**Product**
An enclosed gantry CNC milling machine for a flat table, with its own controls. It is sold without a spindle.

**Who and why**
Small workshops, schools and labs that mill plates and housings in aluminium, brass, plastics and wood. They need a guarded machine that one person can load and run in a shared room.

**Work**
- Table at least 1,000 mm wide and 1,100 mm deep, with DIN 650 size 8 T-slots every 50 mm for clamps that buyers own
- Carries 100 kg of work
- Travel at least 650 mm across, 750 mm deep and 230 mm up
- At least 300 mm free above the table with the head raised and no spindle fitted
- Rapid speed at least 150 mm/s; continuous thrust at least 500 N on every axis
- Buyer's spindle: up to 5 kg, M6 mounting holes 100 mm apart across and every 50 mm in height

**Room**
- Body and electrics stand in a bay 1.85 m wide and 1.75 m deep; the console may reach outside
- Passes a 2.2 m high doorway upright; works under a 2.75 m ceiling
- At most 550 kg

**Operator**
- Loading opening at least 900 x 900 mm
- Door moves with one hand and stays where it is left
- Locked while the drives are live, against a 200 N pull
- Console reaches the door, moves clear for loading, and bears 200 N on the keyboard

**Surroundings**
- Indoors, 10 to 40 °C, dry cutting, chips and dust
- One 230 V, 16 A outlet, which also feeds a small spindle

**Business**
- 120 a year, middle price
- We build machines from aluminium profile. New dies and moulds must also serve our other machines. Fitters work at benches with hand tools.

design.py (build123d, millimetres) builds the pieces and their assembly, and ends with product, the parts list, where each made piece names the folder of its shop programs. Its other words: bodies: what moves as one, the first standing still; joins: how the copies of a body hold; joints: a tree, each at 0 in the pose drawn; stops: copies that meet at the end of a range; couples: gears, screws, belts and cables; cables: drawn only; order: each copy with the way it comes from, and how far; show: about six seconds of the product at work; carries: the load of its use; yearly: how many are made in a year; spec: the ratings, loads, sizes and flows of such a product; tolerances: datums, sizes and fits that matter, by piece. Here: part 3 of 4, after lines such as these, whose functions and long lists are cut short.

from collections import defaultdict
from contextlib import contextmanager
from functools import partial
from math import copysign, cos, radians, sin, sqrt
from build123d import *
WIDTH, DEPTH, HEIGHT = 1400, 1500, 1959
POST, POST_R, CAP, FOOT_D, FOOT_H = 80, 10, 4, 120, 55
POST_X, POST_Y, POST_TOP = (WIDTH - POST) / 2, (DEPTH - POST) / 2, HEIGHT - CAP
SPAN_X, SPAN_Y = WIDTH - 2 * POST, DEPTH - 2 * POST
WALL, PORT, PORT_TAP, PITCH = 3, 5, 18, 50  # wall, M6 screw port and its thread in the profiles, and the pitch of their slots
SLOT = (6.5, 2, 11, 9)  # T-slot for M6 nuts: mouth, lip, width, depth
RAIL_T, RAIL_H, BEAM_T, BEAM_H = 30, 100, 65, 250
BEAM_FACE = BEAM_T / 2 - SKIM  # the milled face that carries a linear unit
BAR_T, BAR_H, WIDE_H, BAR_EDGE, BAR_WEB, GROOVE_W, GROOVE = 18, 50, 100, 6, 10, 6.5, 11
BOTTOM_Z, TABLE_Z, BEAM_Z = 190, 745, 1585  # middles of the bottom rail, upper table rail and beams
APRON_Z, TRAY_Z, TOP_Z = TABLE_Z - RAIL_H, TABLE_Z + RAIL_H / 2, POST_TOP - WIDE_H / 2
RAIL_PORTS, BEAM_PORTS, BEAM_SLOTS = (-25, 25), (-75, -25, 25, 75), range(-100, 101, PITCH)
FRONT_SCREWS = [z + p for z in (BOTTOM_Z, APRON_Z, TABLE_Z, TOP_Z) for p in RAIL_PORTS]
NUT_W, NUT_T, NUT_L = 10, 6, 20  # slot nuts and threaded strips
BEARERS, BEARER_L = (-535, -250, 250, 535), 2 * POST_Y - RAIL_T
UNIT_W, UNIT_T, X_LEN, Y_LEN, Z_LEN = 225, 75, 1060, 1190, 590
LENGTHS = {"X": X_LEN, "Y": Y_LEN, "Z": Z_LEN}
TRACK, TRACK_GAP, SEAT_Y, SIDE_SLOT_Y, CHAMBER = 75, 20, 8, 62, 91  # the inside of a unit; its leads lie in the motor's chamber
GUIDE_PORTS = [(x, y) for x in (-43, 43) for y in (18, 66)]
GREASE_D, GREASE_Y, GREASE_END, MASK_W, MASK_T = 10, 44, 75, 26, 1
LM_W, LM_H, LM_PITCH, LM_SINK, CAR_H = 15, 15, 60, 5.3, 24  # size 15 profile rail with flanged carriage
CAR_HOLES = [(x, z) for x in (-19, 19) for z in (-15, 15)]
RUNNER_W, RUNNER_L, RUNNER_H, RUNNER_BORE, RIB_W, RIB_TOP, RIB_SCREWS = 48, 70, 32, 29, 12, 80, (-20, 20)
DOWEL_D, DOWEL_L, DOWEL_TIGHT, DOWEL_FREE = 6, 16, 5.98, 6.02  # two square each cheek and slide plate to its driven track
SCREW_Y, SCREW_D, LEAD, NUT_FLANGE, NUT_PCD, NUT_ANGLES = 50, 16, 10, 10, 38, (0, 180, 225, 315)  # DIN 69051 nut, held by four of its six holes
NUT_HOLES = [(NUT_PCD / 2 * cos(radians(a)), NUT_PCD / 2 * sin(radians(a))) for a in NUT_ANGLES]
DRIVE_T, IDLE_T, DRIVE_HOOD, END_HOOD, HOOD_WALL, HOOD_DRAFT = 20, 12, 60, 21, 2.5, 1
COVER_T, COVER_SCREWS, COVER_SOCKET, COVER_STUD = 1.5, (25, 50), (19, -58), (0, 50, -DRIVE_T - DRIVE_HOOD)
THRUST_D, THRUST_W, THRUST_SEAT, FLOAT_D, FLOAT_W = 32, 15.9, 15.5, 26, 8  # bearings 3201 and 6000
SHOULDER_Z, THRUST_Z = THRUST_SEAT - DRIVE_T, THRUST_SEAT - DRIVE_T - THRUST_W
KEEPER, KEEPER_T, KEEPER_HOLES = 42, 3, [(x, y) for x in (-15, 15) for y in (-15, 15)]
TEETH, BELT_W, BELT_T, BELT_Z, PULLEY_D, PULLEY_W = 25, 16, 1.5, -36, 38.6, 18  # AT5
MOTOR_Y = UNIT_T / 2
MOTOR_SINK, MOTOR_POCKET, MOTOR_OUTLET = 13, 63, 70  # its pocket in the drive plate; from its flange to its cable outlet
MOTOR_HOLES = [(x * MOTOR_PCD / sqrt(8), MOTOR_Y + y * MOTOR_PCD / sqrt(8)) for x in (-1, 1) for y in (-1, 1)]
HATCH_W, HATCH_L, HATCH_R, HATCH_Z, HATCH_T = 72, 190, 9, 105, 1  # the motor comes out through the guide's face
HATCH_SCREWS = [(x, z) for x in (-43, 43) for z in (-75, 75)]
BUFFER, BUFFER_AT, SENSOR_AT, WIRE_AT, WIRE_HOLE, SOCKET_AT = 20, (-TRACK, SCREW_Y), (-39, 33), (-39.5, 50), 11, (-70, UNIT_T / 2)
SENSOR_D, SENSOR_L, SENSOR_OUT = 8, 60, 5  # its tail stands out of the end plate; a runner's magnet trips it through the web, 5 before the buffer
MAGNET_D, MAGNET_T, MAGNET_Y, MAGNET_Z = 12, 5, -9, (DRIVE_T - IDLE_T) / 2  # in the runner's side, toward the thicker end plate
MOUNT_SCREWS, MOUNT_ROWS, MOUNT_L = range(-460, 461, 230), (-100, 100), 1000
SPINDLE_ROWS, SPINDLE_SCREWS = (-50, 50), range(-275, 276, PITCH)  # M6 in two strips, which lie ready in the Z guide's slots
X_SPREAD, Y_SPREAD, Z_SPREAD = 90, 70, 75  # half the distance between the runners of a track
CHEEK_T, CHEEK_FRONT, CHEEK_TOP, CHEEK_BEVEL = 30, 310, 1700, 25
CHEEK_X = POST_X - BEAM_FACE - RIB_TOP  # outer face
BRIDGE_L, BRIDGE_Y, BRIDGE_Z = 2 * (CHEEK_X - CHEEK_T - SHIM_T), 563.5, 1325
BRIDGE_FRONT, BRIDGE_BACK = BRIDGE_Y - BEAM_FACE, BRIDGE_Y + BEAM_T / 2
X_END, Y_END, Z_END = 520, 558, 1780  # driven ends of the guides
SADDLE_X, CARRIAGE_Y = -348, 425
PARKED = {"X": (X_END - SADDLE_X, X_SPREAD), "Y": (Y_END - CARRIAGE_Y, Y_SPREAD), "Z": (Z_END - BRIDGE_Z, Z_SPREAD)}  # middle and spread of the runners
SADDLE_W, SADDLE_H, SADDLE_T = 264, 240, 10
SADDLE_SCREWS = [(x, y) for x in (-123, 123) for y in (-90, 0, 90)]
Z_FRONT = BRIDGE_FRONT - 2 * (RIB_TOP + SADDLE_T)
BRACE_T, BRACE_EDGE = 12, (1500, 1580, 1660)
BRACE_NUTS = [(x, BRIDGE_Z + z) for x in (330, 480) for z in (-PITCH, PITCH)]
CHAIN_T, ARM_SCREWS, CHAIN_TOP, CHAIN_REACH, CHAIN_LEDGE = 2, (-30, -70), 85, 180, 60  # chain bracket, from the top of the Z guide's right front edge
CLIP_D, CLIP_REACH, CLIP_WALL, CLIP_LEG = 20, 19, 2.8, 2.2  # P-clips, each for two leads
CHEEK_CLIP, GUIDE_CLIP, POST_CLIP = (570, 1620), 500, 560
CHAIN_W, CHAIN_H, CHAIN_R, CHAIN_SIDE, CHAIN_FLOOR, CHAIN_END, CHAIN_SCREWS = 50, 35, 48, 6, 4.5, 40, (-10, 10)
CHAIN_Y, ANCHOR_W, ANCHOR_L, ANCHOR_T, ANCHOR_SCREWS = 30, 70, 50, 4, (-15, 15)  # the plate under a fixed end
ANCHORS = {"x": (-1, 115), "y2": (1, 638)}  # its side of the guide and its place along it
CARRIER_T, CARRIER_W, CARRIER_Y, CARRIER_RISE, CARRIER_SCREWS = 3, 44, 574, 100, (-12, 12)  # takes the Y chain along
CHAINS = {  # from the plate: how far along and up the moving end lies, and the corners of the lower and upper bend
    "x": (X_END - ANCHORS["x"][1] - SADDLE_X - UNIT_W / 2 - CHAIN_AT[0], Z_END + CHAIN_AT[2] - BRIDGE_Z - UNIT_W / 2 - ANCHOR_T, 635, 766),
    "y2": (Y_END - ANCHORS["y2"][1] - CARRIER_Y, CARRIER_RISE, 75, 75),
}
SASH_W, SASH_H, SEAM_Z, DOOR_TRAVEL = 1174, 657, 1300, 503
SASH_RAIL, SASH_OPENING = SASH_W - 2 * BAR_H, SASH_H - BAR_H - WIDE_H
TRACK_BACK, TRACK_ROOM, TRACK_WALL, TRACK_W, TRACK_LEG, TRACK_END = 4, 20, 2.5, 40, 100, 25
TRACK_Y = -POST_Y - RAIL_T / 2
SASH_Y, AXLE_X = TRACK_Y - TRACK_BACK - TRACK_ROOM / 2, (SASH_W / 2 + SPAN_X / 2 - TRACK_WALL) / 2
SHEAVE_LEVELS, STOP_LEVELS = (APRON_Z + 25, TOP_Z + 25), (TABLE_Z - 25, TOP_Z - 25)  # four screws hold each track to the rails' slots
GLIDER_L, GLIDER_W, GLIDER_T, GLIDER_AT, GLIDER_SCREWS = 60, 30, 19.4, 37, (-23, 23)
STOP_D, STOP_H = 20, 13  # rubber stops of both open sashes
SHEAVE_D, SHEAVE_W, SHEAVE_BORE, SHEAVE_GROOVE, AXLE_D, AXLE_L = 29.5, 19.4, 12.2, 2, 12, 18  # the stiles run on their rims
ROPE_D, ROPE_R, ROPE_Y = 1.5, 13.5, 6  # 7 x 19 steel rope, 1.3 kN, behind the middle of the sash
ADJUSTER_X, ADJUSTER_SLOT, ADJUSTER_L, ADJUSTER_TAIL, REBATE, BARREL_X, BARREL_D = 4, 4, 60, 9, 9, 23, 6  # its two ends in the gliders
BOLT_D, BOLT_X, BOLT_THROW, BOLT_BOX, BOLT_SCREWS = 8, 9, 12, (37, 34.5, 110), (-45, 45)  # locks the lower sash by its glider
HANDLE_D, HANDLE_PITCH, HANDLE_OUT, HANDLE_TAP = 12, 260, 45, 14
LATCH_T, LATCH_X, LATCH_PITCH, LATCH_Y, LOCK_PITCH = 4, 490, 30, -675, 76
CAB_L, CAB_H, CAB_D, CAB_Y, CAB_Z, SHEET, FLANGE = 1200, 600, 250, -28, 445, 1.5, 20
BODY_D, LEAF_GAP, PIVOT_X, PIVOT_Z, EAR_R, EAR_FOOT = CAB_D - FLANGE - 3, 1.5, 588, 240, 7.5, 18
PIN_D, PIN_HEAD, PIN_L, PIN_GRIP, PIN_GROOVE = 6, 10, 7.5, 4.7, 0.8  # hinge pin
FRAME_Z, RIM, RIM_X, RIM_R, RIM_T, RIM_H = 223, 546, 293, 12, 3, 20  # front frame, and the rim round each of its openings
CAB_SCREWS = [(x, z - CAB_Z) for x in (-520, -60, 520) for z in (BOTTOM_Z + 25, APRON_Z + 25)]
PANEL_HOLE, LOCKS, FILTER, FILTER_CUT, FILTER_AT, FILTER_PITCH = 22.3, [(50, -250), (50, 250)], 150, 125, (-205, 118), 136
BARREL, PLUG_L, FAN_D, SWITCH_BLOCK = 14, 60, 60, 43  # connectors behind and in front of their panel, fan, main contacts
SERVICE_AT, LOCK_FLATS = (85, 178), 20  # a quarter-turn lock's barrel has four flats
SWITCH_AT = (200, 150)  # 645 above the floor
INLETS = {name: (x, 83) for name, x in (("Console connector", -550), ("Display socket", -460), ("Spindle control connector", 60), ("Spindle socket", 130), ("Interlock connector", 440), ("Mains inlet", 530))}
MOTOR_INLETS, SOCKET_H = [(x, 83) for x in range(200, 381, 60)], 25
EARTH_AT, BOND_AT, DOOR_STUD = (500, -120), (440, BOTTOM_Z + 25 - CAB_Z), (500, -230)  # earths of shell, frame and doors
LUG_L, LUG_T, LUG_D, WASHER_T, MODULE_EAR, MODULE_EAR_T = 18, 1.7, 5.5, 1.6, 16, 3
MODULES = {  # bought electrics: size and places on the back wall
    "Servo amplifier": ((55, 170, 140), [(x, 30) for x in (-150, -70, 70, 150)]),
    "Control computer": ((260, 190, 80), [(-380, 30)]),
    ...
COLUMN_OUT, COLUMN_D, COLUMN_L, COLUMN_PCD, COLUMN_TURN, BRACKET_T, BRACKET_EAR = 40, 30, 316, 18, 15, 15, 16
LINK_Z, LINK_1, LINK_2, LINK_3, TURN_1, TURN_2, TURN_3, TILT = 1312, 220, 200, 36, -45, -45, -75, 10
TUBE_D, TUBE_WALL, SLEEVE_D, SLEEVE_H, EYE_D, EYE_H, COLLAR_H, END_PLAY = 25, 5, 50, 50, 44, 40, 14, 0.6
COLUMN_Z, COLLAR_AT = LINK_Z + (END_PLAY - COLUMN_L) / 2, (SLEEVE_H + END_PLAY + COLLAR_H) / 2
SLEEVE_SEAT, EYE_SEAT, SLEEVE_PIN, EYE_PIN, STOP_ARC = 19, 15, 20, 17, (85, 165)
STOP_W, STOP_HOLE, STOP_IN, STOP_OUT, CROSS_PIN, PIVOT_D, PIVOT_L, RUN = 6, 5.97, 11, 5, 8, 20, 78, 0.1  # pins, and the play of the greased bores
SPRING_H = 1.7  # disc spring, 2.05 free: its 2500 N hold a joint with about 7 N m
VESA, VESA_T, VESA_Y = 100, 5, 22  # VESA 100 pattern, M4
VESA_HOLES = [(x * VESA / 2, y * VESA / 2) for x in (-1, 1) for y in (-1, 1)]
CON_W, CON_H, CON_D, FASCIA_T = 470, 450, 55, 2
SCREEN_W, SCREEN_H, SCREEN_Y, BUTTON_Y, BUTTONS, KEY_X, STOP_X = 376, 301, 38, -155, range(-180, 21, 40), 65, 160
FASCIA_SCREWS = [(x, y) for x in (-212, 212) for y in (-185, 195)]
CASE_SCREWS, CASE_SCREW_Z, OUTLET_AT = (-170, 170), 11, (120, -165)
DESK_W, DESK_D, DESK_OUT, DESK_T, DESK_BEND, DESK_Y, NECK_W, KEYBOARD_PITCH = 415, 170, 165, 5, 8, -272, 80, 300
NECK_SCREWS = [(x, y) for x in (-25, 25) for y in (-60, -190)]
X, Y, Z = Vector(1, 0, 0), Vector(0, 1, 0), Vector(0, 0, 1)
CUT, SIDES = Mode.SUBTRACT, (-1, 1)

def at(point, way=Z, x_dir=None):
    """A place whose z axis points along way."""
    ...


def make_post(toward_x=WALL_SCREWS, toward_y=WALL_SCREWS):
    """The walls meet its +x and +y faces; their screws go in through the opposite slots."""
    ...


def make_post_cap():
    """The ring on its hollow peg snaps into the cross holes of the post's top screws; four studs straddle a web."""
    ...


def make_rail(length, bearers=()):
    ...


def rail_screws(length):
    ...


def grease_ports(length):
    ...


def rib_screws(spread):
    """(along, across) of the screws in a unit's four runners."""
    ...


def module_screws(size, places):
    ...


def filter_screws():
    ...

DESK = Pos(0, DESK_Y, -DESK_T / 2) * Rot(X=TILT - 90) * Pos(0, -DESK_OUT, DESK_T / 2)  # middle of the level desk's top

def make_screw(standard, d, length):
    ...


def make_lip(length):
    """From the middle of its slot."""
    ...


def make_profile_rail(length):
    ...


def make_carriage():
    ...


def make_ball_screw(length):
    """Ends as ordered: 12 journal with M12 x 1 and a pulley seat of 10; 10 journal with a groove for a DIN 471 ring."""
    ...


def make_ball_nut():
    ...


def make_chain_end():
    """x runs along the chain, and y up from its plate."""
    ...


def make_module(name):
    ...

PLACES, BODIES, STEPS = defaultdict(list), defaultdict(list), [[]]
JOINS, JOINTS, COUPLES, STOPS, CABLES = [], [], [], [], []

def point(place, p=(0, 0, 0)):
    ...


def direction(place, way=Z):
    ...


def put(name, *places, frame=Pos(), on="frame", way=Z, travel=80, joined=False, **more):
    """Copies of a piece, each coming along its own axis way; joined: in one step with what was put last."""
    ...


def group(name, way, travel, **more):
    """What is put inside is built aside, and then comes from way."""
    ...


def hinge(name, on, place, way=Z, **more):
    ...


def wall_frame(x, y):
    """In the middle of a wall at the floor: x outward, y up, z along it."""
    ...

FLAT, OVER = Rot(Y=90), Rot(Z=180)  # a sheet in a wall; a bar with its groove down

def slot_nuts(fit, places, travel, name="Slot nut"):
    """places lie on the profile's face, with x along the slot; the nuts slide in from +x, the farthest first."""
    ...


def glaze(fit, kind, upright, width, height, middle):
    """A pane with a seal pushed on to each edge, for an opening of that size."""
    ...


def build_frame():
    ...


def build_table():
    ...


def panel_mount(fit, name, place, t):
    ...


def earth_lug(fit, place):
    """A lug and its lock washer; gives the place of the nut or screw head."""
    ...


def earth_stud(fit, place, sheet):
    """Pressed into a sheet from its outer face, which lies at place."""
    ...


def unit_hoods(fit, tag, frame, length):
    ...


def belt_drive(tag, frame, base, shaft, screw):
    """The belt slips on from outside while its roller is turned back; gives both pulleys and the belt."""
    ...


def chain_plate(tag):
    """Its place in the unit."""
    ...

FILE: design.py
def build_unit(tag, kind, frame, base, slide):
    """base is the body of the guide, slide that of the runners."""
    length, (middle, spread) = LENGTHS[kind], PARKED[kind]
    fit, ride = partial(put, frame=frame, on=base), partial(put, frame=frame, on=slide)
    spin, drive = partial(put, frame=frame, on=f"{tag} screw"), partial(put, frame=frame, on=f"{tag} motor")
    axis, motor, back, ahead = Pos(TRACK, SCREW_Y), Pos(0, MOTOR_Y), direction(frame, -Z), direction(frame)
    flip = Rot(Y=180)
    guide = fit(f"{kind} guide", Pos())[0]
    fit(f"{kind} rail", *[Pos(s * TRACK, SEAT_Y) for s in SIDES], travel=length)
    fit("Screw M4x16", *[at((s * TRACK, SEAT_Y + LM_H - LM_SINK, z), Y) for s in SIDES for z in rail_screws(length)])
    if kind == "Z":
        slot_nuts(fit, [at((-UNIT_W / 2, SIDE_SLOT_Y, -z), -X, -Z) for z in ARM_SCREWS[::-1]], 100)
    fit(f"{kind} strip", *[Pos(x, SLOT[1], length / 2) * OVER for x in (SPINDLE_ROWS if kind == "Z" else MOUNT_ROWS)], travel=length)
    if kind == "Z":  # a set screw at each end holds a strip against its slot's lips
        fit("Set screw M6x6, thread lock", *[at((x, SLOT[3] - 6, length / 2 + s * SPINDLE_SCREWS[-1]), -Y) for x in SPINDLE_ROWS for s in SIDES])
    if tag in ANCHORS:
        side, z = ANCHORS[tag]
        slot_nuts(fit, [at((side * UNIT_W / 2, SIDE_SLOT_Y, p), side * X, Z) for p in [GUIDE_CLIP] * (tag == "y2") + [z + dz for dz in ANCHOR_SCREWS]], length)
    runners = []
    for s, t in ((-1, 1), (-1, -1), (1, 1), (1, -1)):
        z, driven = middle + t * spread, (s, t) == (1, -1)
        with group(f"{tag} runner {len(runners) + 1}", back, length + 100):
            ride(f"{kind} carriage", Pos(s * TRACK, SEAT_Y, z))
            seat = Pos(s * TRACK, SCREW_Y, z) * Rot(Y=90 - 90 * s)
            runners += ride("Nut runner" if driven else "Runner", seat, way=Y)
            ride("Grease nipple", seat * at((RUNNER_W / 2, GREASE_Y - SCREW_Y, 0), X, Y))
            if s < 0:
                JOINS.append([*ride("Magnet", seat * at((MAGNET_T - RUNNER_W / 2, MAGNET_Y, MAGNET_Z), -X)), runners[-1], "glue"])
            else:
                JOINS.append([*ride("Dowel", seat * at((0, RIB_TOP - SCREW_Y - DOWEL_L / 2, 0), Y)), runners[-1], "press"])
            ride("Screw M5x40", *[at((s * TRACK + x, SEAT_Y + CAR_H + RUNNER_H, z + dz), Y) for x, dz in CAR_HOLES])
            if driven:
                nut = ride(f"{kind} ball nut", axis * Pos(Z=z + RUNNER_L / 2), travel=length)
                screw = spin(f"{kind} ball screw", axis, joined=True)
                ride("Screw M5x20", *[axis * Pos(x, y, z + RUNNER_L / 2 + NUT_FLANGE) for x, y in NUT_HOLES])
    lips = fit(f"{kind} sealing lip", *[Pos(s * TRACK, UNIT_T, length / 2) * Rot(Y=turn) for s in SIDES for turn in (0, 180)], way=Y, travel=20)
    JOINS.extend([lip, guide, "glue"] for lip in lips)
    buffers = []
    for plate, z, t, out, inner in (("Drive plate", 0, DRIVE_T, back, Pos()), ("Idle plate", length, IDLE_T, ahead, Rot(X=180))):
        outer = z - t if z == 0 else z + t
        with group(f"{tag} {plate.lower()}", out, 250):
            fit(plate, Pos(Z=min(z, outer)))
            buffers += fit("Buffer", Pos(*BUFFER_AT, z) * inner)
            fit("Limit switch", Pos(*SENSOR_AT, outer) * inner * Pos(Z=-SENSOR_OUT))
            fit("Switch locknut", Pos(*SENSOR_AT, outer) * inner * flip)
        heads = [Pos(x, y, outer) * inner * flip for x, y in GUIDE_PORTS]
        if z == 0:
            heads[0] = earth_lug(fit, heads[0])
        fit("Screw M6x35" if z == 0 else "Screw M6x25", *heads)
    name, way_in = "Brake motor" if kind == "Z" else "Motor", [direction(frame, v) for v in (Z * 55, X * 5, Y * 100)]
    body = fit(name, motor * Pos(Z=-MOTOR_SINK), path=way_in)
    shaft = drive(name + " shaft", motor * Pos(Z=-MOTOR_SINK), joined=True)
    fit("Screw M5x16", *[Pos(x, y, -DRIVE_T) * flip for x, y in MOTOR_HOLES])
    fit("Motor lid", at((0, UNIT_T, HATCH_Z), Y, X))
    fit("Button screw M4x8, nylon patch", *[at((x, UNIT_T + HATCH_T, HATCH_Z + z), Y) for x, z in HATCH_SCREWS])
    fit("Thrust bearing outer ring", axis * Pos(Z=THRUST_Z), way=-Z)
    spin("Thrust bearing inner ring", axis * Pos(Z=THRUST_Z), joined=True)
    fit("Bearing keeper", axis * Pos(Z=THRUST_Z) * flip)
    fit("Button screw M4x12, nylon patch", *[axis * Pos(x, y, THRUST_Z - KEEPER_T) * flip for x, y in KEEPER_HOLES])
    spin("Bearing locknut, thread lock", axis * Pos(Z=THRUST_Z) * flip)
    fit("Floating bearing outer ring", axis * Pos(Z=length + 2))
    spin("Floating bearing inner ring", axis * Pos(Z=length + 2), joined=True)
    JOINS.append([*spin("Circlip 10", axis * Pos(Z=length + 2.05 + FLOAT_W), travel=30), *screw, "snap"])
    pulleys, belt = belt_drive(tag, frame, base, shaft, screw)
    unit_hoods(fit, tag, frame, length)
    plugs = fit("Hole plug", *[at((s * UNIT_W / 2, GREASE_Y, z), s * X) for s in SIDES for z in grease_ports(length)])
    JOINS.extend([plug, guide, "snap"] for plug in plugs)
    if kind == "Z":
        JOINS.extend([strip, guide, "glue"] for strip in fit("Cover strip", *[at((s * TRACK, MASK_T / 2, length / 2), -Y, Z) for s in SIDES]))
    if tag in ANCHORS:
        fit("Chain plate", chain_plate(tag))
        fit("Button screw M6x12, thread lock", *[chain_plate(tag) * Pos(SIDE_SLOT_Y, y, ANCHOR_T) for y in ANCHOR_SCREWS])

    reach = spread + RUNNER_L / 2 + BUFFER
    travel = [reach - middle, length - reach - middle]
    turns = [-360 / LEAD * mm for mm in travel[::-1]]
    brake = {"holds_by": body + shaft} if kind == "Z" else {}
    hinge(f"{tag} motor", base, frame * motor, range=turns, **brake)
    hinge(f"{tag} screw", base, frame * axis, range=turns)
    if tag == "y2":
        COUPLES.append({"follows": "y2 screw", "drive": "y", "ratio": -360 / LEAD, "between": screw + nut})
        COUPLES.append({"follows": "y2 motor", "drive": "y2 screw", "between": pulleys[::-1], "belt": belt})
        return
    on, moves, way = (slide, base, back) if kind == "Z" else (base, slide, ahead)
    JOINTS.append({"name": tag, "type": "slide", "on": on, "moves": moves, "at": point(frame, (0, SEAT_Y, middle)), "axis": way, "range": travel})
    COUPLES.append({"follows": f"{tag} screw", "drive": f"{tag} motor", "between": pulleys, "belt": belt})
    COUPLES.append({"follows": tag, "drive": f"{tag} screw", "ratio": -LEAD / 360, "between": nut + screw})
    STOPS.extend({"joint": tag, "at": end, "between": [runner, buffer]} for end, runner, buffer in zip(travel, runners[1::-1], buffers))


X_UNIT = at((X_END, BRIDGE_FRONT, BRIDGE_Z), -X, -Z)
Y_UNITS = {s: at((s * (POST_X - BEAM_FACE), Y_END, BEAM_Z), -Y, s * Z) for s in SIDES}
Z_UNIT = at((SADDLE_X, Z_FRONT, Z_END), -Z, -X)  # back to front: the buyer's spindle bolts to the M6 strips in its T-slots
CHAIN_BRACKET = Pos(SADDLE_X + UNIT_W / 2, Z_FRONT, Z_END)
CHAIN_PLACES = {tag: unit * chain_plate(tag) * at((CHAIN_Y, 0, ANCHOR_T), ANCHORS[tag][0] * X, ANCHORS[tag][0] * Y) for tag, unit in (("x", X_UNIT), ("y2", Y_UNITS[1]))}
CHAIN_BODIES = {"x": ("gantry", "head"), "y2": ("frame", "gantry")}
DOOR_LOCK = Pos(SPAN_X / 2, -POST_Y, SEAM_Z - GLIDER_AT)


def mount_screws(frame, on):
    put("Screw M6x20", *[at((SLOT[3] + WALL - BEAM_T / 2, y, z), X) for y in MOUNT_ROWS for z in MOUNT_SCREWS], frame=frame, on=on)


def build_axes():
    ride, saddle, head = partial(put, on="gantry"), partial(put, on="saddle"), partial(put, on="head")
    bridge, joint = at((0, BRIDGE_Y, BRIDGE_Z), X, Y), (SADDLE_X, BRIDGE_FRONT - RIB_TOP - SADDLE_T, BRIDGE_Z)
    for s, name in ((-1, "Left cheek"), (1, "Right cheek")):
        ride(name, Pos(X=s * CHEEK_X), way=-s * X)
        ride("Screw M6x35", *[at((s * (CHEEK_X - CHEEK_T + 7), CARRIAGE_Y + y, BEAM_Z + z), -s * X) for y, z in rib_screws(Y_SPREAD)])
    with group("bridge", -Y, 400, path=[-Y * 400, -X * 20, -Y * 1100]):
        ride("Bridge beam", bridge)
        with group("x unit", -Y, 100):
            build_unit("x", "X", X_UNIT, "gantry", "saddle")
        mount_screws(bridge, "gantry")
        for s in SIDES:
            slot_nuts(ride, [at((s * x, BRIDGE_BACK, z), Y, s * X) for x, z in BRACE_NUTS], 250)
    for s in SIDES:
        ride("Shim", at((s * BRIDGE_L / 2, BRIDGE_Y, BRIDGE_Z), s * X, Y), way=-s * Y, travel=260)
        ride("Screw M6x35", *[at((s * (CHEEK_X - 7), BRIDGE_Y, BRIDGE_Z + z), s * X) for z in BEAM_PORTS], path=[s * X * 50, -Z * 250, -Y * 1400])
        ride("Brace", at((0, BRIDGE_BACK + BRACE_T / 2, 0), -s * Y, s * X), way=-s * Z, travel=60)
        ride("Screw M6x20", *[at((s * x, BRIDGE_BACK + BRACE_T, z), Y) for x, z in BRACE_NUTS], travel=40)
        ride("Screw M6x25", *[at((s * (CHEEK_X - CHEEK_T / 2), BRIDGE_BACK + BRACE_T, z), Y) for z in BRACE_EDGE], travel=40)
    x_plate, z_plate = at(joint, -Y, X), at(joint, Y, -X)
    saddle("X slide plate", x_plate)
    saddle("Screw M6x16, thread lock", *[x_plate * Pos(x, y, -6.5) for x, y in rib_screws(X_SPREAD)])
    with group("z unit", -Y, 100):
        build_unit("z", "Z", Z_UNIT, "head", "saddle")
        saddle("Z slide plate", z_plate)
        saddle("Screw M6x16, thread lock", *[z_plate * Pos(x, y, -6.5) for y, x in rib_screws(Z_SPREAD)])
        head("Chain bracket", CHAIN_BRACKET, way=X, travel=120)
        head("Button screw M6x10, thread lock", *[CHAIN_BRACKET * at((CHAIN_T, SIDE_SLOT_Y, z), X) for z in ARM_SCREWS])
    saddle("Screw M6x18", *[x_plate * Pos(x, y, SADDLE_T) for x, y in SADDLE_SCREWS], travel=120)
    for s in SIDES:
        covers = put("Slot cover", *[Pos(BEAM_T / 2, y) * Rot(Z=-90) for y in BEAM_SLOTS if y], frame=wall_frame(s * POST_X, 0) * Pos(0, BEAM_Z), way=Y)
        JOINS.extend([cover, f"Side beam-{(s + 3) // 2}", "snap"] for cover in covers)


def build_chains():
    carrier = partial(put, frame=Pos(CHEEK_X, CARRIER_Y, CHEEK_TOP), on="gantry")
    carrier("Chain carrier", Pos())
    carrier("Button screw M6x12, thread lock", *[Pos(-CHEEK_T / 2, y, CARRIER_T) for y in CARRIER_SCREWS])
    for tag, name, sheet in (("x", "X chain", CHAIN_T), ("y2", "Y chain", CARRIER_T)):
        x, y, *_ = CHAINS[tag]
        fixed, moving = (partial(put, frame=CHAIN_PLACES[tag], on=body, travel=40) for body in CHAIN_BODIES[tag])
        fixed(f"{name} fixed end", Pos(), way=Y)
        fixed("Button screw M4x8, nylon patch", *[at((0, CHAIN_FLOOR, z), Y) for z in CHAIN_SCREWS])
        moving(f"{name} moving end", Pos(x, y), way=Y)
        moving("Screw M4x16", *[at((x, y + CHAIN_FLOOR, z), Y) for z in CHAIN_SCREWS])
        moving("Lock nut M4", *[at((x, y - sheet, z), -Y) for z in CHAIN_SCREWS], path=[-Z * 15, direction(CHAIN_PLACES[tag], X) * 100, Z * 300])
        cable(CHAIN_H, in_chain(tag, start=CHAIN_END / 2))


def build_sash(name, up):
    """From the seam between the sashes; y runs toward the sash's wide rail."""
    frame = at((0, SASH_Y, SEAM_Z), up * X, Y)
    fit, half = partial(put, frame=frame, on=name), SASH_W / 2
    glaze(fit, "Sash", "Stile seal", SASH_RAIL, SASH_OPENING, BAR_H + SASH_OPENING / 2)
    fit("Meeting rail" if up > 0 else "Handle rail", Pos(0, BAR_H / 2), way=-Y)
    fit("Latch rail" if up > 0 else "Sash foot rail", Pos(0, SASH_H - WIDE_H / 2) * OVER, way=-Y)
    for s in SIDES:
        fit("Stile", at((0, SASH_H / 2, s * (half - BAR_H / 2)), Y, s * X), way=-Y)
        fit("Screw M6x40", *[at((0, y, s * (half - (BAR_H - BAR_WEB) / 2)), s * Z) for y in [BAR_H / 2] + [SASH_H - WIDE_H / 2 + p for p in RAIL_PORTS]])
        fit("Upper glider" if up > 0 else "Lower glider", at((0, GLIDER_AT, s * half), s * Y, s * Z), way=X)
        fit("Screw M4x30, thread lock", *[at((0, GLIDER_AT + y, s * (half + GLIDER_W - 6)), s * Z) for y in GLIDER_SCREWS])
        if up > 0:  # with the door open, the nut under the glider sets the rope's length by 4 either way
            under = at((ROPE_Y, GLIDER_AT - GLIDER_L / 2, s * (half + ADJUSTER_X)), -Y, X)
            fit("Rope adjuster", under * Rot(X=180), way=X)
            fit("Washer M3", under)
            fit("Lock nut M3", under * Pos(Z=0.5))
        else:
            fit("Rope barrel", at((ROPE_Y - BARREL_D / 2, GLIDER_AT, s * (half + BARREL_X)), X))
    if up < 0:
        fit("Handle", at((-BAR_T / 2, BAR_H / 2, 0), -X, Z))
        fit("Button screw M6x30", *[at((BAR_T / 2, BAR_H / 2, s * HANDLE_PITCH / 2), X) for s in SIDES])


def track_end(end, s):
    """A rubber stop and a sheave, slid in from an end of the track; end 1 is the top."""
    stop, axle = (at((s * AXLE_X, TRACK_Y - TRACK_BACK, levels[end]), -Y, Z if end else -Z) for levels in (STOP_LEVELS, SHEAVE_LEVELS))
    name = f"{'upper' if end else 'lower'} {'right' if s > 0 else 'left'} sheave"
    stops = put("Door stop", stop, way=X, travel=100)
    put("Screw M6x25", stop * Pos(Z=STOP_H))
    put("Sheave", axle * Pos(Z=TRACK_ROOM / 2), on=name, way=X)
    put("Sheave axle", axle)
    put("Button screw M6x30, thread lock", axle * Pos(Z=AXLE_L))
    hinge(name, "frame", axle)
    return stops[0]


def build_door():
    for s in SIDES:
        put("Door track", Pos(s * SPAN_X / 2, TRACK_Y, SEAM_Z) * Rot(Y=90 - 90 * s), way=-Y)
    lower_stops = [track_end(0, s) for s in SIDES]
    for name, up in (("lower sash", -1), ("upper sash", 1)):
        with group(name, Z, 1400):
            build_sash(name, up)
    upper_stops = [track_end(1, s) for s in SIDES]
    for s in SIDES:
        y, top, adjuster = SASH_Y + ROPE_Y, SHEAVE_LEVELS[1], SEAM_Z + GLIDER_AT - GLIDER_L / 2 + ADJUSTER_L - ADJUSTER_TAIL
        CABLES.append({"d": ROPE_D, "finish": "stainless steel", "through": [
            ["upper sash", [s * (SASH_W / 2 + ADJUSTER_X), y, adjuster], Z], ["frame", [s * (AXLE_X - ROPE_R), y, top], Z],
            ["frame", [s * AXLE_X, y, top + ROPE_R], s * X], ["frame", [s * (AXLE_X + ROPE_R), y, top], -Z],
            ["lower sash", [s * (SASH_W / 2 + BARREL_X), y, SEAM_Z - GLIDER_AT + BARREL_D / 2], -Z]]})
    lock = at((LATCH_X, TRACK_Y + RAIL_T, TOP_Z + 25), Y, -X)
    put("Interlock", lock)
    put("Screw M6x45", *[lock * Pos(s * LOCK_PITCH / 2, 0, 37) for s in SIDES])
    latch = Pos(LATCH_X, SASH_Y, SEAM_Z + SASH_H)
    put("Latch", latch, on="upper sash")
    put("Button screw M4x10, nylon patch", *[latch * Pos(s * LATCH_PITCH / 2, 0, LATCH_T) for s in SIDES], on="upper sash")
    bolt = at((SASH_W / 2 + BOLT_X, TRACK_Y - 1 - BOLT_THROW, SEAM_Z - GLIDER_AT), Y)
    put("Door bolt housing", DOOR_LOCK, way=Y, path=[Y * 80, -X * 300, Z * 900])
    put("Door bolt", bolt, on="door bolt", joined=True)
    put("Screw M6x45", *[DOOR_LOCK * at((-BOLT_BOX[0], 0, z), -X) for z in BOLT_SCREWS], path=[-X * 300, Y * 80, Z * 900])
    JOINTS.append({"name": "door bolt", "type": "slide", "on": "frame", "moves": "door bolt", "at": point(bolt), "axis": Y, "range": [0, BOLT_THROW]})
    for name, way in (("lower sash", -Z), ("upper sash", Z)):
        JOINTS.append({"name": name, "type": "slide", "on": "frame", "moves": name, "at": [0, SASH_Y, SEAM_Z], "axis": way, "range": [0, DOOR_TRAVEL], "after": {"door bolt": BOLT_THROW}})
    COUPLES.append({"follows": "upper sash", "drive": "lower sash", "ratio": 1, "cable": True})  # the sashes balance each other on the ropes
    STOPS.append({"joint": "lower sash", "at": 0, "between": ["Handle rail-1", "Meeting rail-1"]})
    STOPS.append({"joint": "lower sash", "at": DOOR_TRAVEL, "between": ["Lower glider-1", lower_stops[1]]})
    STOPS.append({"joint": "upper sash", "at": DOOR_TRAVEL, "between": ["Upper glider-1", upper_stops[0]]})


CABINET = at((POST_X + RAIL_T / 2, CAB_Y, CAB_Z), X, Y)
DOOR_STUDS = {s: at((s * DOOR_STUD[0], DOOR_STUD[1], CAB_D - SHEET), -Z, s * X) for s in SIDES}

def build_cabinet():
    fit = partial(put, frame=CABINET)
    with group("cabinet", X, 100):
        shell = fit("Cabinet shell", Pos())
        nuts = fit("Clinch nut", *[at(p, -Z) for size, places in MODULES.values() for p in module_screws(size, places)], travel=20)
        JOINS.extend([nut, *shell, "press"] for nut in nuts)
        for s, name in ((-1, "Cabinet front end"), (1, "Cabinet rear end")):
            JOINS.append([*fit(name, Pos(), way=s * X), *shell, "weld"])
        earth_stud(fit, Pos(EARTH_AT), shell)
        front = fit("Cabinet frame", Pos(Z=FRAME_Z))
        JOINS.extend([*front, other, "weld"] for other in shell + ["Cabinet front end-1", "Cabinet rear end-1"] + fit("Cabinet rim", *[Pos(s * RIM_X, 0, FRAME_Z) for s in SIDES]))
        for name, (x, z) in [*INLETS.items(), *[("Motor socket", place) for place in MOTOR_INLETS]]:
            panel_mount(fit, name, at((x, -CAB_H / 2, z), -Y, X), SHEET)
        for s, vent, part, place in ((-1, "Filter fan", "Service socket", SERVICE_AT), (1, "Outlet filter", "Main switch", SWITCH_AT)):
            fit(vent, at((s * CAB_L / 2, *FILTER_AT), s * X, -s * Z))
            fit("Button screw M4x8, nylon patch", *[at((s * (CAB_L / 2 - SHEET), *p), -s * X) for p in filter_screws()], path=[-s * Y * 150, Z * 40, X * 300])
            panel_mount(fit, part, at((s * CAB_L / 2, *place), s * X, Z), SHEET)
        fit("Main switch contacts", at((CAB_L / 2 - BARREL - 15, *SWITCH_AT), -X, Z), path=[-Y * 150, X * 300])
        for name, (size, places) in MODULES.items():
            fit(name, *[Pos(x, y, SHEET) for x, y in places], travel=250)
            fit("Button screw M4x8, nylon patch", *[Pos(x, y, SHEET + MODULE_EAR_T) for x, y in module_screws(size, places)], travel=250)
    fit("Button screw M6x10, thread lock", *[Pos(x, y, SHEET) for x, y in CAB_SCREWS], travel=300)
    fit("Button screw M6x12", earth_lug(fit, Pos(*BOND_AT, SHEET)), travel=300)
    for s, body in ((1, "rear door"), (-1, "front door")):
        leaf, locks = partial(fit, on=body), [Pos(x, y, CAB_D) * Rot(Z=90 if y > 0 else -90) for x, y in LOCKS if s > 0]
        with group(body, X, 100, path=[X * 100] if s > 0 else [-Y * 14, X * 100]):
            skin = leaf(f"Cabinet {body}", Pos())
            JOINS.append([*leaf("Weld stud", DOOR_STUDS[s]), *skin, "weld"])
            leaf("Nut M6", earth_lug(leaf, DOOR_STUDS[s] * Pos(Z=1)))
            JOINS.append([*leaf("Door gasket", at((s * RIM_X, 0, CAB_D - SHEET), -Z, X)), *skin, "glue"])
            for place in locks:
                panel_mount(leaf, "Lock housing", place, SHEET)
        for n, (place, (x, y)) in enumerate(zip(locks, LOCKS), 1):
            fit("Lock cam", place, on=f"lock {n}", path=[-X * 35, Vector(0, -200, -y / 5), X * 100])
            hinge(f"lock {n}", body, CABINET * place, Z * (-1 if y > 0 else 1), range=[0, 90])  # its stops lie inside the lock
        for t in SIDES:
            pin = at((s * PIVOT_X, t * (CAB_H / 2 + 0.5), PIVOT_Z), t * Y, X * s)
            fit("Hinge pin", pin)
            fit("Clip 5", pin * Pos(Z=0.05 - PIN_GRIP - PIN_GROOVE), way=-X, travel=15)
        unlocked = {"lock 1": 90, "lock 2": 90, **({"rear door": 90} if s < 0 else {})}
        hinge(body, "frame", CABINET * Pos(s * PIVOT_X, 0, PIVOT_Z), s * Y, range=[0, 94], after=unlocked)


CORNER = Pos(WIDTH / 2, -DEPTH / 2)
SHOULDER = CORNER * Pos(COLUMN_OUT, -COLUMN_OUT, LINK_Z) * Rot(Z=TURN_1)
ELBOW = SHOULDER * Pos(LINK_1, 0, EYE_H) * Rot(Z=TURN_2)
WRIST = ELBOW * Pos(LINK_2, 0, EYE_H) * Rot(Z=TURN_3)
MOUNT = WRIST * Pos(X=LINK_3) * Rot(Y=-TILT) * at((0, 0, 0), X, Y)
CONSOLE = MOUNT * Pos(0, -VESA_Y, VESA_T + DESK_T)


def stop_pins(fit, top, r, hub):
    """Pressed into a hub whose top face lies at top."""
    JOINS.extend([pin, *hub, "press"] for pin in fit("Stop pin", *[top * Pos(0, s * r, -STOP_IN) for s in SIDES], travel=20))


def pivot_eye(fit, length, tube):
    """The far end of a link."""
    eye = fit("Lower eye", Pos(X=length) * OVER, way=-X)
    JOINS.extend(([*eye, *tube, "weld"], [*fit("Pivot", Pos(length, 0, EYE_H / 2)), *eye, "weld"]))
    stop_pins(fit, Pos(length, 0, EYE_H / 2), EYE_PIN, eye)


def build_arm():
    levels = (COLUMN_Z - BRACKET_T, COLUMN_Z + COLUMN_L)
    slot_nuts(put, [at((POST_X, -DEPTH / 2, POST_CLIP), -Y, Z)], 1450, "Post nut")
    slot_nuts(partial(put, frame=CORNER), [at((x, y, z + BRACKET_T / 2), out, Z) for z in levels for x, y, out in ((-POST / 2, 0, -Y), (0, POST / 2, X))], 850, "Post nut")
    with group("swing arm", X - Y, 80):
        fix = partial(put, frame=CORNER * Pos(COLUMN_OUT, -COLUMN_OUT, COLUMN_Z + COLUMN_L / 2) * Rot(Z=COLUMN_TURN))
        column = fix("Column", Pos(Z=-COLUMN_L / 2))
        for s in SIDES:
            collar = fix("Collar", Pos(Z=s * COLLAR_AT), way=s * Z, travel=200)
            pin = fix("Spring pin", at((SLEEVE_D / 2, 0, s * COLLAR_AT), X, Z))
            JOINS.extend([*pin, hub, "press"] for hub in collar + column)
            if s < 0:
                stop_pins(fix, Pos(Z=COLLAR_H / 2 - COLLAR_AT), SLEEVE_PIN, collar)
                with group("first link", Z, 200):
                    fit = partial(put, frame=SHOULDER, on="swing")
                    tube = fit("First tube", Pos())
                    JOINS.append([*fit("Sleeve", Pos(), way=-X), *tube, "weld"])
                    pivot_eye(fit, LINK_1, tube)
                fit("Brake screw, thread lock", at((-COLUMN_D / 2, 0, 0), -X), travel=15)
                brake = fit("Brake screw tip", at((-COLUMN_D / 2, 0, 0), -X), joined=True)
        for z, s in zip(levels, SIDES):
            put("Arm bracket", CORNER * Pos(Z=z), way=s * Z)
            fix("Button screw M6x30", *[at((t * COLUMN_PCD / 2, 0, s * (COLUMN_L / 2 + BRACKET_T)), s * Z) for t in SIDES])
    put("Screw M6x25", *[at((x, y, z + BRACKET_T / 2), out) for z in levels for x, y, out in ((-POST / 2, -BRACKET_EAR, -Y), (BRACKET_EAR, POST / 2, X))], frame=CORNER)
    hinge("swing", "frame", SHOULDER, range=[90 + COLUMN_TURN - TURN_1 - a for a in STOP_ARC[::-1]], holds_by=brake + column)
    for name, on, frame, turn in (("elbow", "swing", ELBOW, TURN_2), ("wrist", "elbow", WRIST, TURN_3)):
        fit, below = partial(put, frame=frame, on=name), partial(put, frame=frame * Pos(Z=EYE_H / 2), on=on)
        with group(name, Z, 60):
            tube = fit("Second tube" if name == "elbow" else "Stub tube", Pos())
            eye = fit("Upper eye", Pos(), way=-X)
            JOINS.append([*eye, *tube, "weld"])
            if name == "elbow":
                pivot_eye(fit, LINK_2, tube)
            else:
                JOINS.append([*put("VESA plate", MOUNT, on=name), *tube, "weld"])
        spring = below("Disc spring", Pos())
        below("Screw M12x20, thread lock", Pos(Z=SPRING_H))
        hinge(name, on, frame, range=[90 - turn - a for a in STOP_ARC[::-1]], holds_by=spring + eye)


def build_console():
    fit = partial(put, frame=CONSOLE, on="wrist")
    face, panel = CON_D + FASCIA_T, SHEET + FASCIA_T
    with group("console back", direction(CONSOLE), 60):
        fit("Console back", Pos())
        fit("Keyboard desk", Pos(), way=-Z, travel=300)
        fit("Nut M6", *[Pos(x, y, SHEET) for x, y in NECK_SCREWS])
        fit("Button screw M6x12, thread lock", *[at((x, y, -DESK_T), -Z) for x, y in NECK_SCREWS])
        fit("Keyboard", DESK)
        fit("Button screw M4x12, nylon patch", *[DESK * at((s * KEYBOARD_PITCH / 2, 0, -DESK_T), -Z) for s in SIDES])
        panel_mount(fit, "Conduit outlet", Pos(OUTLET_AT) * Rot(Y=180), SHEET)
    fit("Touchscreen", Pos())
    fit("Screw M4x20", *[at((x, y + VESA_Y, -VESA_T - DESK_T), -Z) for x, y in VESA_HOLES], travel=20)
    with group("console front", direction(CONSOLE), 80):
        fit("Console case", Pos())
        fit("Fascia", Pos(Z=CON_D))
        fit("Tapping screw", *[Pos(x, y, face) for x, y in FASCIA_SCREWS])
        for name, x in [("Push button", x) for x in BUTTONS] + [("Key switch", KEY_X)]:
            panel_mount(fit, name, Pos(x, BUTTON_Y, face), panel)
        stop = Pos(STOP_X, BUTTON_Y, face + 1)
        fit("Emergency stop disc", stop * Pos(Z=-1))
        panel_mount(fit, "Emergency stop", stop, panel + 1)
        fit("Emergency stop head", stop)
        fit("Emergency stop contacts", stop, way=-Z)
    fit("Tapping screw", *[at((s * CON_W / 2, y, CASE_SCREW_Z), s * X) for s in SIDES for y in CASE_SCREWS])


def build_caps():
    for name in ("Rear post", "Front left post", "Front right post"):
        for n, place in enumerate(PLACES[name], 1):
            JOINS.append([*put("Post cap", place * Pos(Z=POST_TOP)), f"{name}-{n}", "snap"])


def cable_clip(place, on):
    fit = partial(put, frame=place, on=on, travel=40)
    fit("P-clip", Pos())
    fit("Lock washer", Pos(Z=CLIP_LEG))
    fit("Button screw M6x12", Pos(Z=CLIP_LEG + WASHER_T))


CLIPS = {  # place of the screw and body
    "cheek": (at((CHEEK_X - CHEEK_T, *CHEEK_CLIP), -X, Y), "gantry"),
    "guide": (Y_UNITS[1] * at((UNIT_W / 2, SIDE_SLOT_Y, GUIDE_CLIP), X, Y), "frame"),
    "post": (at((POST_X, -DEPTH / 2, POST_CLIP), -Y, -X), "frame"),
}


def build_clips():
    for clip in CLIPS.values():
        cable_clip(*clip)


# ======== Wiring
def run(*corners, frame=Pos(), on="frame"):
    """A cable's way from corner to corner on one body; between two runs it hangs free."""
    points, through = [point(frame, p) for p in corners], []
    for a, b in zip(points, points[1:]):
        way, r = (b - a).normalized(), min(8, (b - a).length / 3)
        through += [[on, a + way * r * (a is not points[0]), way], [on, b - way * r * (b is not points[-1]), way]]
    return through


def cable(d, through, colour="black"):
    CABLES.append({"d": d, "finish": f"{colour} plastic", "through": through})


def in_clip(name):
    return point(CLIPS[name][0], (-CLIP_REACH, 0, CLIP_D / 2 + CLIP_WALL))


def in_chain(tag, aside=0, start=-CHAIN_END / 2):
    """Along a chain's middle line, from its moving end to its fixed one; start counts from their screws."""
    (x, y, low, high), place, (fixed, moving) = CHAINS[tag], CHAIN_PLACES[tag] * Pos(0, CHAIN_H / 2, aside), CHAIN_BODIES[tag]
    with BuildLine() as middle:
        FilletPolyline((start, 0), (low, 0), (high, y), (x + start, y), radius=CHAIN_R)
    line = middle.wire()
    stations = [(edge @ 0, edge % 0) for edge in line.order_edges()] + [(line @ 1, line % 1)]
    return [[fixed if n else moving, point(place, p), -direction(place, way)] for n, (p, way) in enumerate(stations[::-1])]


def from_lug(place):
    """The first two corners of a wire that leaves a lug."""
    return [point(place, (LUG_L + x, 0, LUG_D / 2)) for x in (0, 14)]


def terminal(name, n=0, side=-1):
    """Where a module's leads leave it: the middle of its underside, or of its top."""
    size, places = MODULES[name]
    return Vector(places[n][0], places[n][1] + side * size[1] / 2, 30)


def wire_cabinet():
    """The safety module switches the spindle socket; for a larger spindle's inverter, the control connector has its two safe contacts, start and speed."""

    def link(a, b, level, colours, d=3):
        """Single cores from a to b, along a loom at that level."""
        for n, colour in enumerate(colours):
            p, q = (Vector(v) + (0, 0, 4 * n) for v in (a, b))
            cable(d, run(p, (p.X, level, p.Z), (q.X, level, q.Z), q, frame=CABINET), colour)

    mains, low, data, green, aside = ("brown", "blue"), ("red", "black"), ("grey",), ("green",), Vector(12, 0, 0)
    console, display, control, spindle, interlock, inlet = (Vector(x, BARREL - CAB_H / 2, z - 4) for x, z in INLETS.values())
    switch, fan = Vector(CAB_L / 2 - 30, SWITCH_AT[0], SWITCH_AT[1] - 2), Vector(FAN_D / 2 - CAB_L / 2, FILTER_AT[0] + FILTER_CUT / 2 - 0.5, FILTER_AT[1])
    earth, earth_top = terminal("Earth terminals"), terminal("Earth terminals", side=1)
    link(inlet, switch - Y * SWITCH_BLOCK / 2, -200, mains)
    link(inlet + Z * 8, earth, -220, green)
    for place in (EARTH_AT, BOND_AT):
        lug, bend = from_lug(Pos(*place, SHEET))
        cable(3, run(lug, bend, bend + Z * 26, earth - Y * 30, earth, frame=CABINET), "green")
    for s, body in ((1, "rear door"), (-1, "front door")):
        lug, bend = from_lug(DOOR_STUDS[s] * Pos(Z=1))
        strap = run(lug, bend, bend - Z * 25, frame=CABINET, on=body)
        cable(3, strap + run((s * 510, -240, 170), (s * 510, -240, earth.Z), (earth.X - 5, -240, earth.Z), earth - X * 5, frame=CABINET), "green")
    for name in ("Mains filter", "Power supply"):
        link(earth_top, terminal(name, side=1) + aside, 160, green)
    link(switch + Y * SWITCH_BLOCK / 2, terminal("Mains filter", side=1), 245, mains)
    link(terminal("Mains filter"), terminal("Safety module") + aside, -60, mains)
    link(terminal("Mains filter") + aside, terminal("Power supply"), -70, mains)
    link(terminal("Power supply", side=1), terminal("Safety module", side=1), 120, low)
    link(terminal("Power supply", side=1) - aside, terminal("Control computer", side=1), 170, low)
    link(terminal("Control computer"), fan, -90, low)
    link(terminal("Control computer", side=1) - aside, (8 - CAB_L / 2, SERVICE_AT[0] + 10, SERVICE_AT[1]), 150, data, 5)
    for n, (x, z) in enumerate(MOTOR_INLETS):
        amplifier = partial(terminal, "Servo amplifier", n)
        link(terminal("Safety module", side=1) + aside, amplifier(1) + aside, 150, mains)
        link(earth_top, amplifier(1), 160, green)
        link(terminal("Servo amplifier", n - 1, 1) if n else terminal("Control computer", side=1) + aside, amplifier(1) - aside, 135, data, 5)
        link(terminal("Power supply", side=1) - 2 * aside, amplifier(1) - 2 * aside, 195, low)  # logic supply, which stays on when the door opens
        link(amplifier(), (x, inlet.Y, z), -200 + 10 * n, ["orange"], 8)
        link(amplifier() + aside, (x + 7, inlet.Y, z - 2), -110 + 5 * n, low)  # 24 V for the limit switches and the brake
    link(terminal("Safety module") + 1.5 * aside, spindle, -215, mains)
    link(earth, spindle + Z * 8, -225, green)
    link(terminal("Safety module") - 1.5 * aside, control, -150, data, 5)
    link(terminal("Control computer") + 2 * aside, control + Z * 6, -140, data, 5)
    link(terminal("Control computer") - aside, display + Z * 4, -120, data, 5)
    link(terminal("Safety module"), interlock, -160, data, 5)
    link(terminal("Control computer", side=1) + 2 * aside, terminal("Safety module", side=1) - aside, 185, data, 5)
    link(terminal("Power supply") - aside, console - Z * 2, -274, low)
    for start in (terminal("Control computer") + aside, terminal("Safety module") - aside):
        cable(5, run(start, (start.X, -278, start.Z), (console.X, -278, console.Z), console, frame=CABINET), "grey")


def wire_unit(frame, length, on, *inlet):
    lay, (x, y), far = partial(run, *inlet, frame=frame, on=on), WIRE_AT, length + IDLE_T + 16
    lug, bend = from_lug(Pos(*GUIDE_PORTS[0], -DRIVE_T) * Rot(Y=180))
    cable(5, lay((x + 2, y, -40), (x + 2, y, MOTOR_OUTLET - MOTOR_SINK)), "orange")
    cable(2, lay(bend - Z * 15, bend, lug), "green")
    cable(3, lay((*SENSOR_AT, -40), (*SENSOR_AT, -DRIVE_T - SENSOR_OUT)))
    cable(3, lay((x - 3, y, -40), (x - 3, y, far), (*SENSOR_AT, far), (*SENSOR_AT, length + IDLE_T + SENSOR_OUT)))

def wire_machine():
    """Motor cables, and the lead of both door locks, whose contacts lie in series. The chains have room for the spindle's cable."""
    wall, hood, free = POST_X - BAR_T, Vector(*SOCKET_AT, -DRIVE_T - DRIVE_HOOD), iter(MOTOR_INLETS)

    def to_plug(x, y, inlet, height=SOCKET_H):
        """Down the right duct, and under the frame to the cabinet."""
        plug = point(CABINET, (inlet[0], -CAB_H / 2 - height, inlet[1]))
        return (x, y, 60), (plug.X, plug.Y, 60), plug

    for frame, length, on in ((X_UNIT, X_LEN, "gantry"), (Z_UNIT, Z_LEN, "head")):
        wire_unit(frame, length, on, hood + Z * BARREL, hood + Z * (BARREL + 12))
    for s in SIDES:
        cover = Vector(s * (UNIT_W / 2 + COVER_T), *COVER_SOCKET)
        inner, (lug, bend) = cover - X * s * BARREL, from_lug(at(COVER_STUD, Z, s * X) * Pos(Z=COVER_T))
        wire_unit(Y_UNITS[s], Y_LEN, "frame", inner, (-60, *COVER_SOCKET))
        cable(2, run(inner, inner - X * s * 15, bend + X * s * 15, lug, frame=Y_UNITS[s]), "green")
        top, (x, y) = point(Y_UNITS[s], cover + X * s * SOCKET_H), (590, 670)
        along_rail = [(-x, y, 165), (x, y, 165)] if s < 0 else []
        cable(8, run(top, top + Z * 25, (s * x, y, top.Z + 25), *along_rail, *to_plug(x, y, next(free))))
    lock = Vector(LATCH_X + 50, TRACK_Y + RAIL_T + 20, TOP_Z + 25)
    cable(5, run(lock, (600, lock.Y, lock.Z), (wall, -640, lock.Z), (wall, 650, lock.Z), (612, 650, 1750), (612, 650, 1440), (598, 650, 1400), *to_plug(598, 650, INLETS["Interlock connector"], PLUG_L)))
    bolt, beside = point(DOOR_LOCK, (-10, 10, BOLT_BOX[2] / 2)), lock - (0, 10, 10)
    cable(5, run(bolt, (bolt.X, bolt.Y, 1820), (590, beside.Y, 1845), (590, beside.Y, beside.Z), beside))

    socket, elbow, cheek, guide = point(Z_UNIT, hood - Z * SOCKET_H), point(X_UNIT, hood + (0, 40, -15)), in_clip("cheek"), in_clip("guide")
    entry, leave = in_chain("x")[0][1] + X * 25, in_chain("x")[-1][1] + X * 45
    z_start = run(socket, socket + Z * 30, entry + Z * 30, entry, entry - X * 15, on="head") + in_chain("x")
    z_corners = (leave - X * 30, leave, (leave.X, cheek.Y + 5, leave.Z), (cheek.X, cheek.Y + 5, leave.Z))
    x_corners = (elbow, elbow - Y * 35, (elbow.X, elbow.Y - 35, 1448), (cheek.X, 490, 1448), (cheek.X, 490, 1472), (cheek.X, cheek.Y - 5, 1472))
    for s, start, corners in ((1, z_start, z_corners), (-1, [], x_corners)):
        chain, a, b, down = in_chain("y2", 5 * s), cheek + Y * s * 5, guide + X * s * 5, 663 - 5 * s
        top, foot = chain[0][1] + Y * (35 + 5 * s), chain[-1][1]
        climb = run(*corners, (a.X, a.Y, 1760), (a.X, top.Y, top.Z), top, top - Y * 20, on="gantry")
        trunk = run(foot + Y * 10, foot + Y * 30, b - Y * 30, (b.X, down - 13, b.Z), (614, down, b.Z), (614, down, 1440), (602, down - 1, 1400), *to_plug(602, down - 1, next(free)))
        cable(10, start + climb + chain + trunk)


def wire_console():
    lay, outlet = partial(run, frame=CONSOLE, on="wrist"), Vector(*OUTLET_AT, 12)
    for x, behind, cores in [(x, 40, 4) for x in BUTTONS] + [(KEY_X, 42, 2), (STOP_X, 46, 4)]:
        for aside, colour in zip((-6, 6, -2, 2)[:cores], ("red", "black", "blue", "white")):
            y, z = BUTTON_Y + aside, CON_D + FASCIA_T - behind
            cable(2, lay(outlet, outlet + Z * 6, (outlet.X - 20, y, 18), (outlet.X - 40, y, 6), (x, y, 6), (x, y, z)), colour)
    for x, colour in ((0, "black"), (8, "grey")):
        cable(6, lay(outlet, outlet + (x, 0, 20), (outlet.X + x, SCREEN_Y - SCREEN_H / 2 - 10, 32)), colour)
    cable(4, lay(point(DESK, (60, DESK_D / 2 - 17.5, 6)), (60, -245, 20), (60, -245, -15), (60, -190, -15), (outlet.X - 28, -190, -15)))
    for name, d, aside, deep, colour in (("Console connector", 10, -0.7, 4, "black"), ("Display socket", 5.5, 6, 7, "grey")):
        (x, z), clip, slot = INLETS[name], in_clip("post") + X * (aside - 2), Vector(POST_X + aside, deep - DEPTH / 2)
        plug, inside, out = point(CABINET, (x, -CAB_H / 2 - PLUG_L / 2, z - 18)), SPAN_X / 2 - 14 + d, slot.Y - 14
        down_post = run(clip + Z * 30, clip - Z * 25, (POST_X, clip.Y, clip.Z - 45 - d), *[slot + Z * h for h in (clip.Z - 85, plug.Z + 30)], (POST_X, out, plug.Z), (inside, out, plug.Z), (inside, plug.Y, plug.Z), plug)
        cable(d, lay((outlet.X + aside, outlet.Y - 125, -23), (outlet.X + aside, outlet.Y - 140, -23)) + down_post, colour)


for build in (build_frame, build_table, build_axes, build_chains, build_door, build_cabinet, build_arm, build_console, build_caps, build_clips, wire_cabinet, wire_machine, wire_console):
    build()

# ======== The pieces: how each is shaped, and what it is made of or bought as
PIECES = {}
PROFILE, PLATE, ALU_SHEET, STEEL_SHEET, STEEL = "aluminium 6063-T6", "aluminium 6061-T6", "aluminium 5052-H32", "steel DC01", "mild steel S235"
RUBBER, ARM_STEEL = "rubber EPDM", "structural steel S355"
LILAC, BLACK_ANODISED = "#a0a0b8 anodised aluminium", "black anodised aluminium"
RED, GREY, BLACK = "#8c0408 paint", "#606060 paint", "#222222 paint"


def copies(name, shape, **facts):
    PIECES[name] = facts
    return [place * shape for place in PLACES[name]]


def made(name, shape, material=PROFILE, finish="aluminium", folder=None, **more):
    return copies(name, shape, folder=folder or name.lower().replace(" ", "_"), material=material, finish=finish, **more)


def bought(name, shape, sold_as, **more):
    return copies(name, shape, bought=sold_as, **more)


def screws(name):
    d, length = map(int, name.partition(",")[0].rpartition("M")[2].split("x"))
    standard = "ISO7380" if name.startswith("Button") else "ISO4762"
    return bought(name, make_screw(standard, d, length), f"{standard} M{d}x{length}")


def thread(male, d, pitch, start, end):
    return {"male": male, "d": d, "pitch": pitch, "from": list(start), "to": list(end)}


def tapped(d, pitch, depth, points, way=Z):
    return [thread(False, d, pitch, Vector(p), Vector(p) + way * depth) for p in points]


def panel_part(name, shape, sold_as, grams, finish="black plastic", behind=12):
    return bought(name, shape, sold_as, material="PA6", finish=finish, grams=grams, threads=[thread(True, 22, 1.5, (0, 0, -1), (0, 0, -behind))])


def module(name, sold_as, grams):
    return bought(name, make_module(name), sold_as, material="steel", finish="grey paint", grams=grams)


def guideway(kind, part):
    length = LENGTHS[kind]
    rail = f"profile rail and carriage 15, flanged, greased from above, {length - 10} long, 11.4 kN"
    screw = f"ball screw and nut 16 x 10, thread {length + 6} long, 10.8 kN"
    steel = partial(bought, f"{kind} {part}", material="bearing steel", finish="ground steel")
    if part == "rail":
        return steel(make_profile_rail(length), rail, grams=round(1.45 * length))
    if part == "carriage":
        return steel(make_carriage(), rail, grams=170, threads=tapped(5, 0.8, 8.9, [(x, CAR_H, z) for x, z in CAR_HOLES], -Y))
    if part == "ball nut":
        return steel(make_ball_nut(), screw, grams=240, threads=[thread(False, SCREW_D, LEAD, (0, 0, -47), (0, 0, NUT_FLANGE))])
    return steel(make_ball_screw(length), screw, grams=round(1.5 * length), threads=[
        thread(True, SCREW_D, LEAD, (0, 0, SHOULDER_Z), (0, 0, length + 2)), thread(True, 12, 1, (0, 0, BELT_Z + PULLEY_W / 2), (0, 0, THRUST_Z + 2))])


def sealing_lip(kind):
    length = LENGTHS[kind]
    return bought(f"{kind} sealing lip", make_lip(length), f"sealing lip profile NBR 17 x 1 with a bead 3 x 2, {length} long", material="rubber NBR", finish="black rubber", grams=round(0.04 * length))


def chain_end(name, links):
    return bought(name, make_chain_end(), f"energy chain 50 x 35, inside 38 x 26, radius 48, {links} links of 30, with both end pieces", material="PA6", finish="black plastic", grams=25)


SERVO = "brushless servo motor 230 V 400 W, 1.3 N m, 3000 rpm, 60 mm flange with 4 tapped holes M5, with encoder"
BRAKED = SERVO + " and spring brake 1.5 N m"
THRUST_BEARING = "double-row angular contact ball bearing 3201, 12 x 32 x 15.9"
DOWEL = "hardened dowel pin 6 m6 x 16, steel, ISO 8734"
BRAKE_SCREW = "set screw with brass tip M10 x 10, socket 5"
TENSIONER = "belt tension roller 28 x 17 on an eccentric hub, ball bearing"
DOOR_BOLT = "solenoid guard bolt 24 V 8 W, 8 x 12, 1500 N, locked by spring, 2 NC that close only with the bolt home in its catch"
LOCK = "quarter-turn cabinet lock, 22 mm, cam 41"
E_STOP = "emergency stop button 22 mm, 40 mm head, twist release, 2 NC"
MAIN_SWITCH = "lockable main switch 230 V 16 A, 2-pole, 22 mm mount"
NUT_THREAD = tapped(6, 1, NUT_T, [(0, 0, 0)], -Z)
MOTOR_THREADS = tapped(5, 0.8, 14, [(x, y - MOTOR_Y, 0) for x, y in MOTOR_HOLES])
FILTER_THREADS = tapped(4, 0.7, 8, [(s * FILTER_PITCH / 2, t * FILTER_PITCH / 2, 0) for s in SIDES for t in SIDES])

if __name__ == "__main__":
    assembly = Compound(children=[
        *made("Rear post", make_post()),  # Rear post
        *made("Front left post", make_post(toward_x=FRONT_SCREWS)),  # Front left post
        *made("Front right post", make_post(toward_y=FRONT_SCREWS)),  # Front right post
        *made("Post cap", make_post_cap(), "TPE", "#404040 plastic"),  # Post cap
        *made("End rail", make_rail(SPAN_X)),  # End rail
        *made("Cross rail", make_rail(SPAN_X, BEARERS)),  # Cross rail
        *made("Side rail", make_rail(SPAN_Y)),  # Side rail
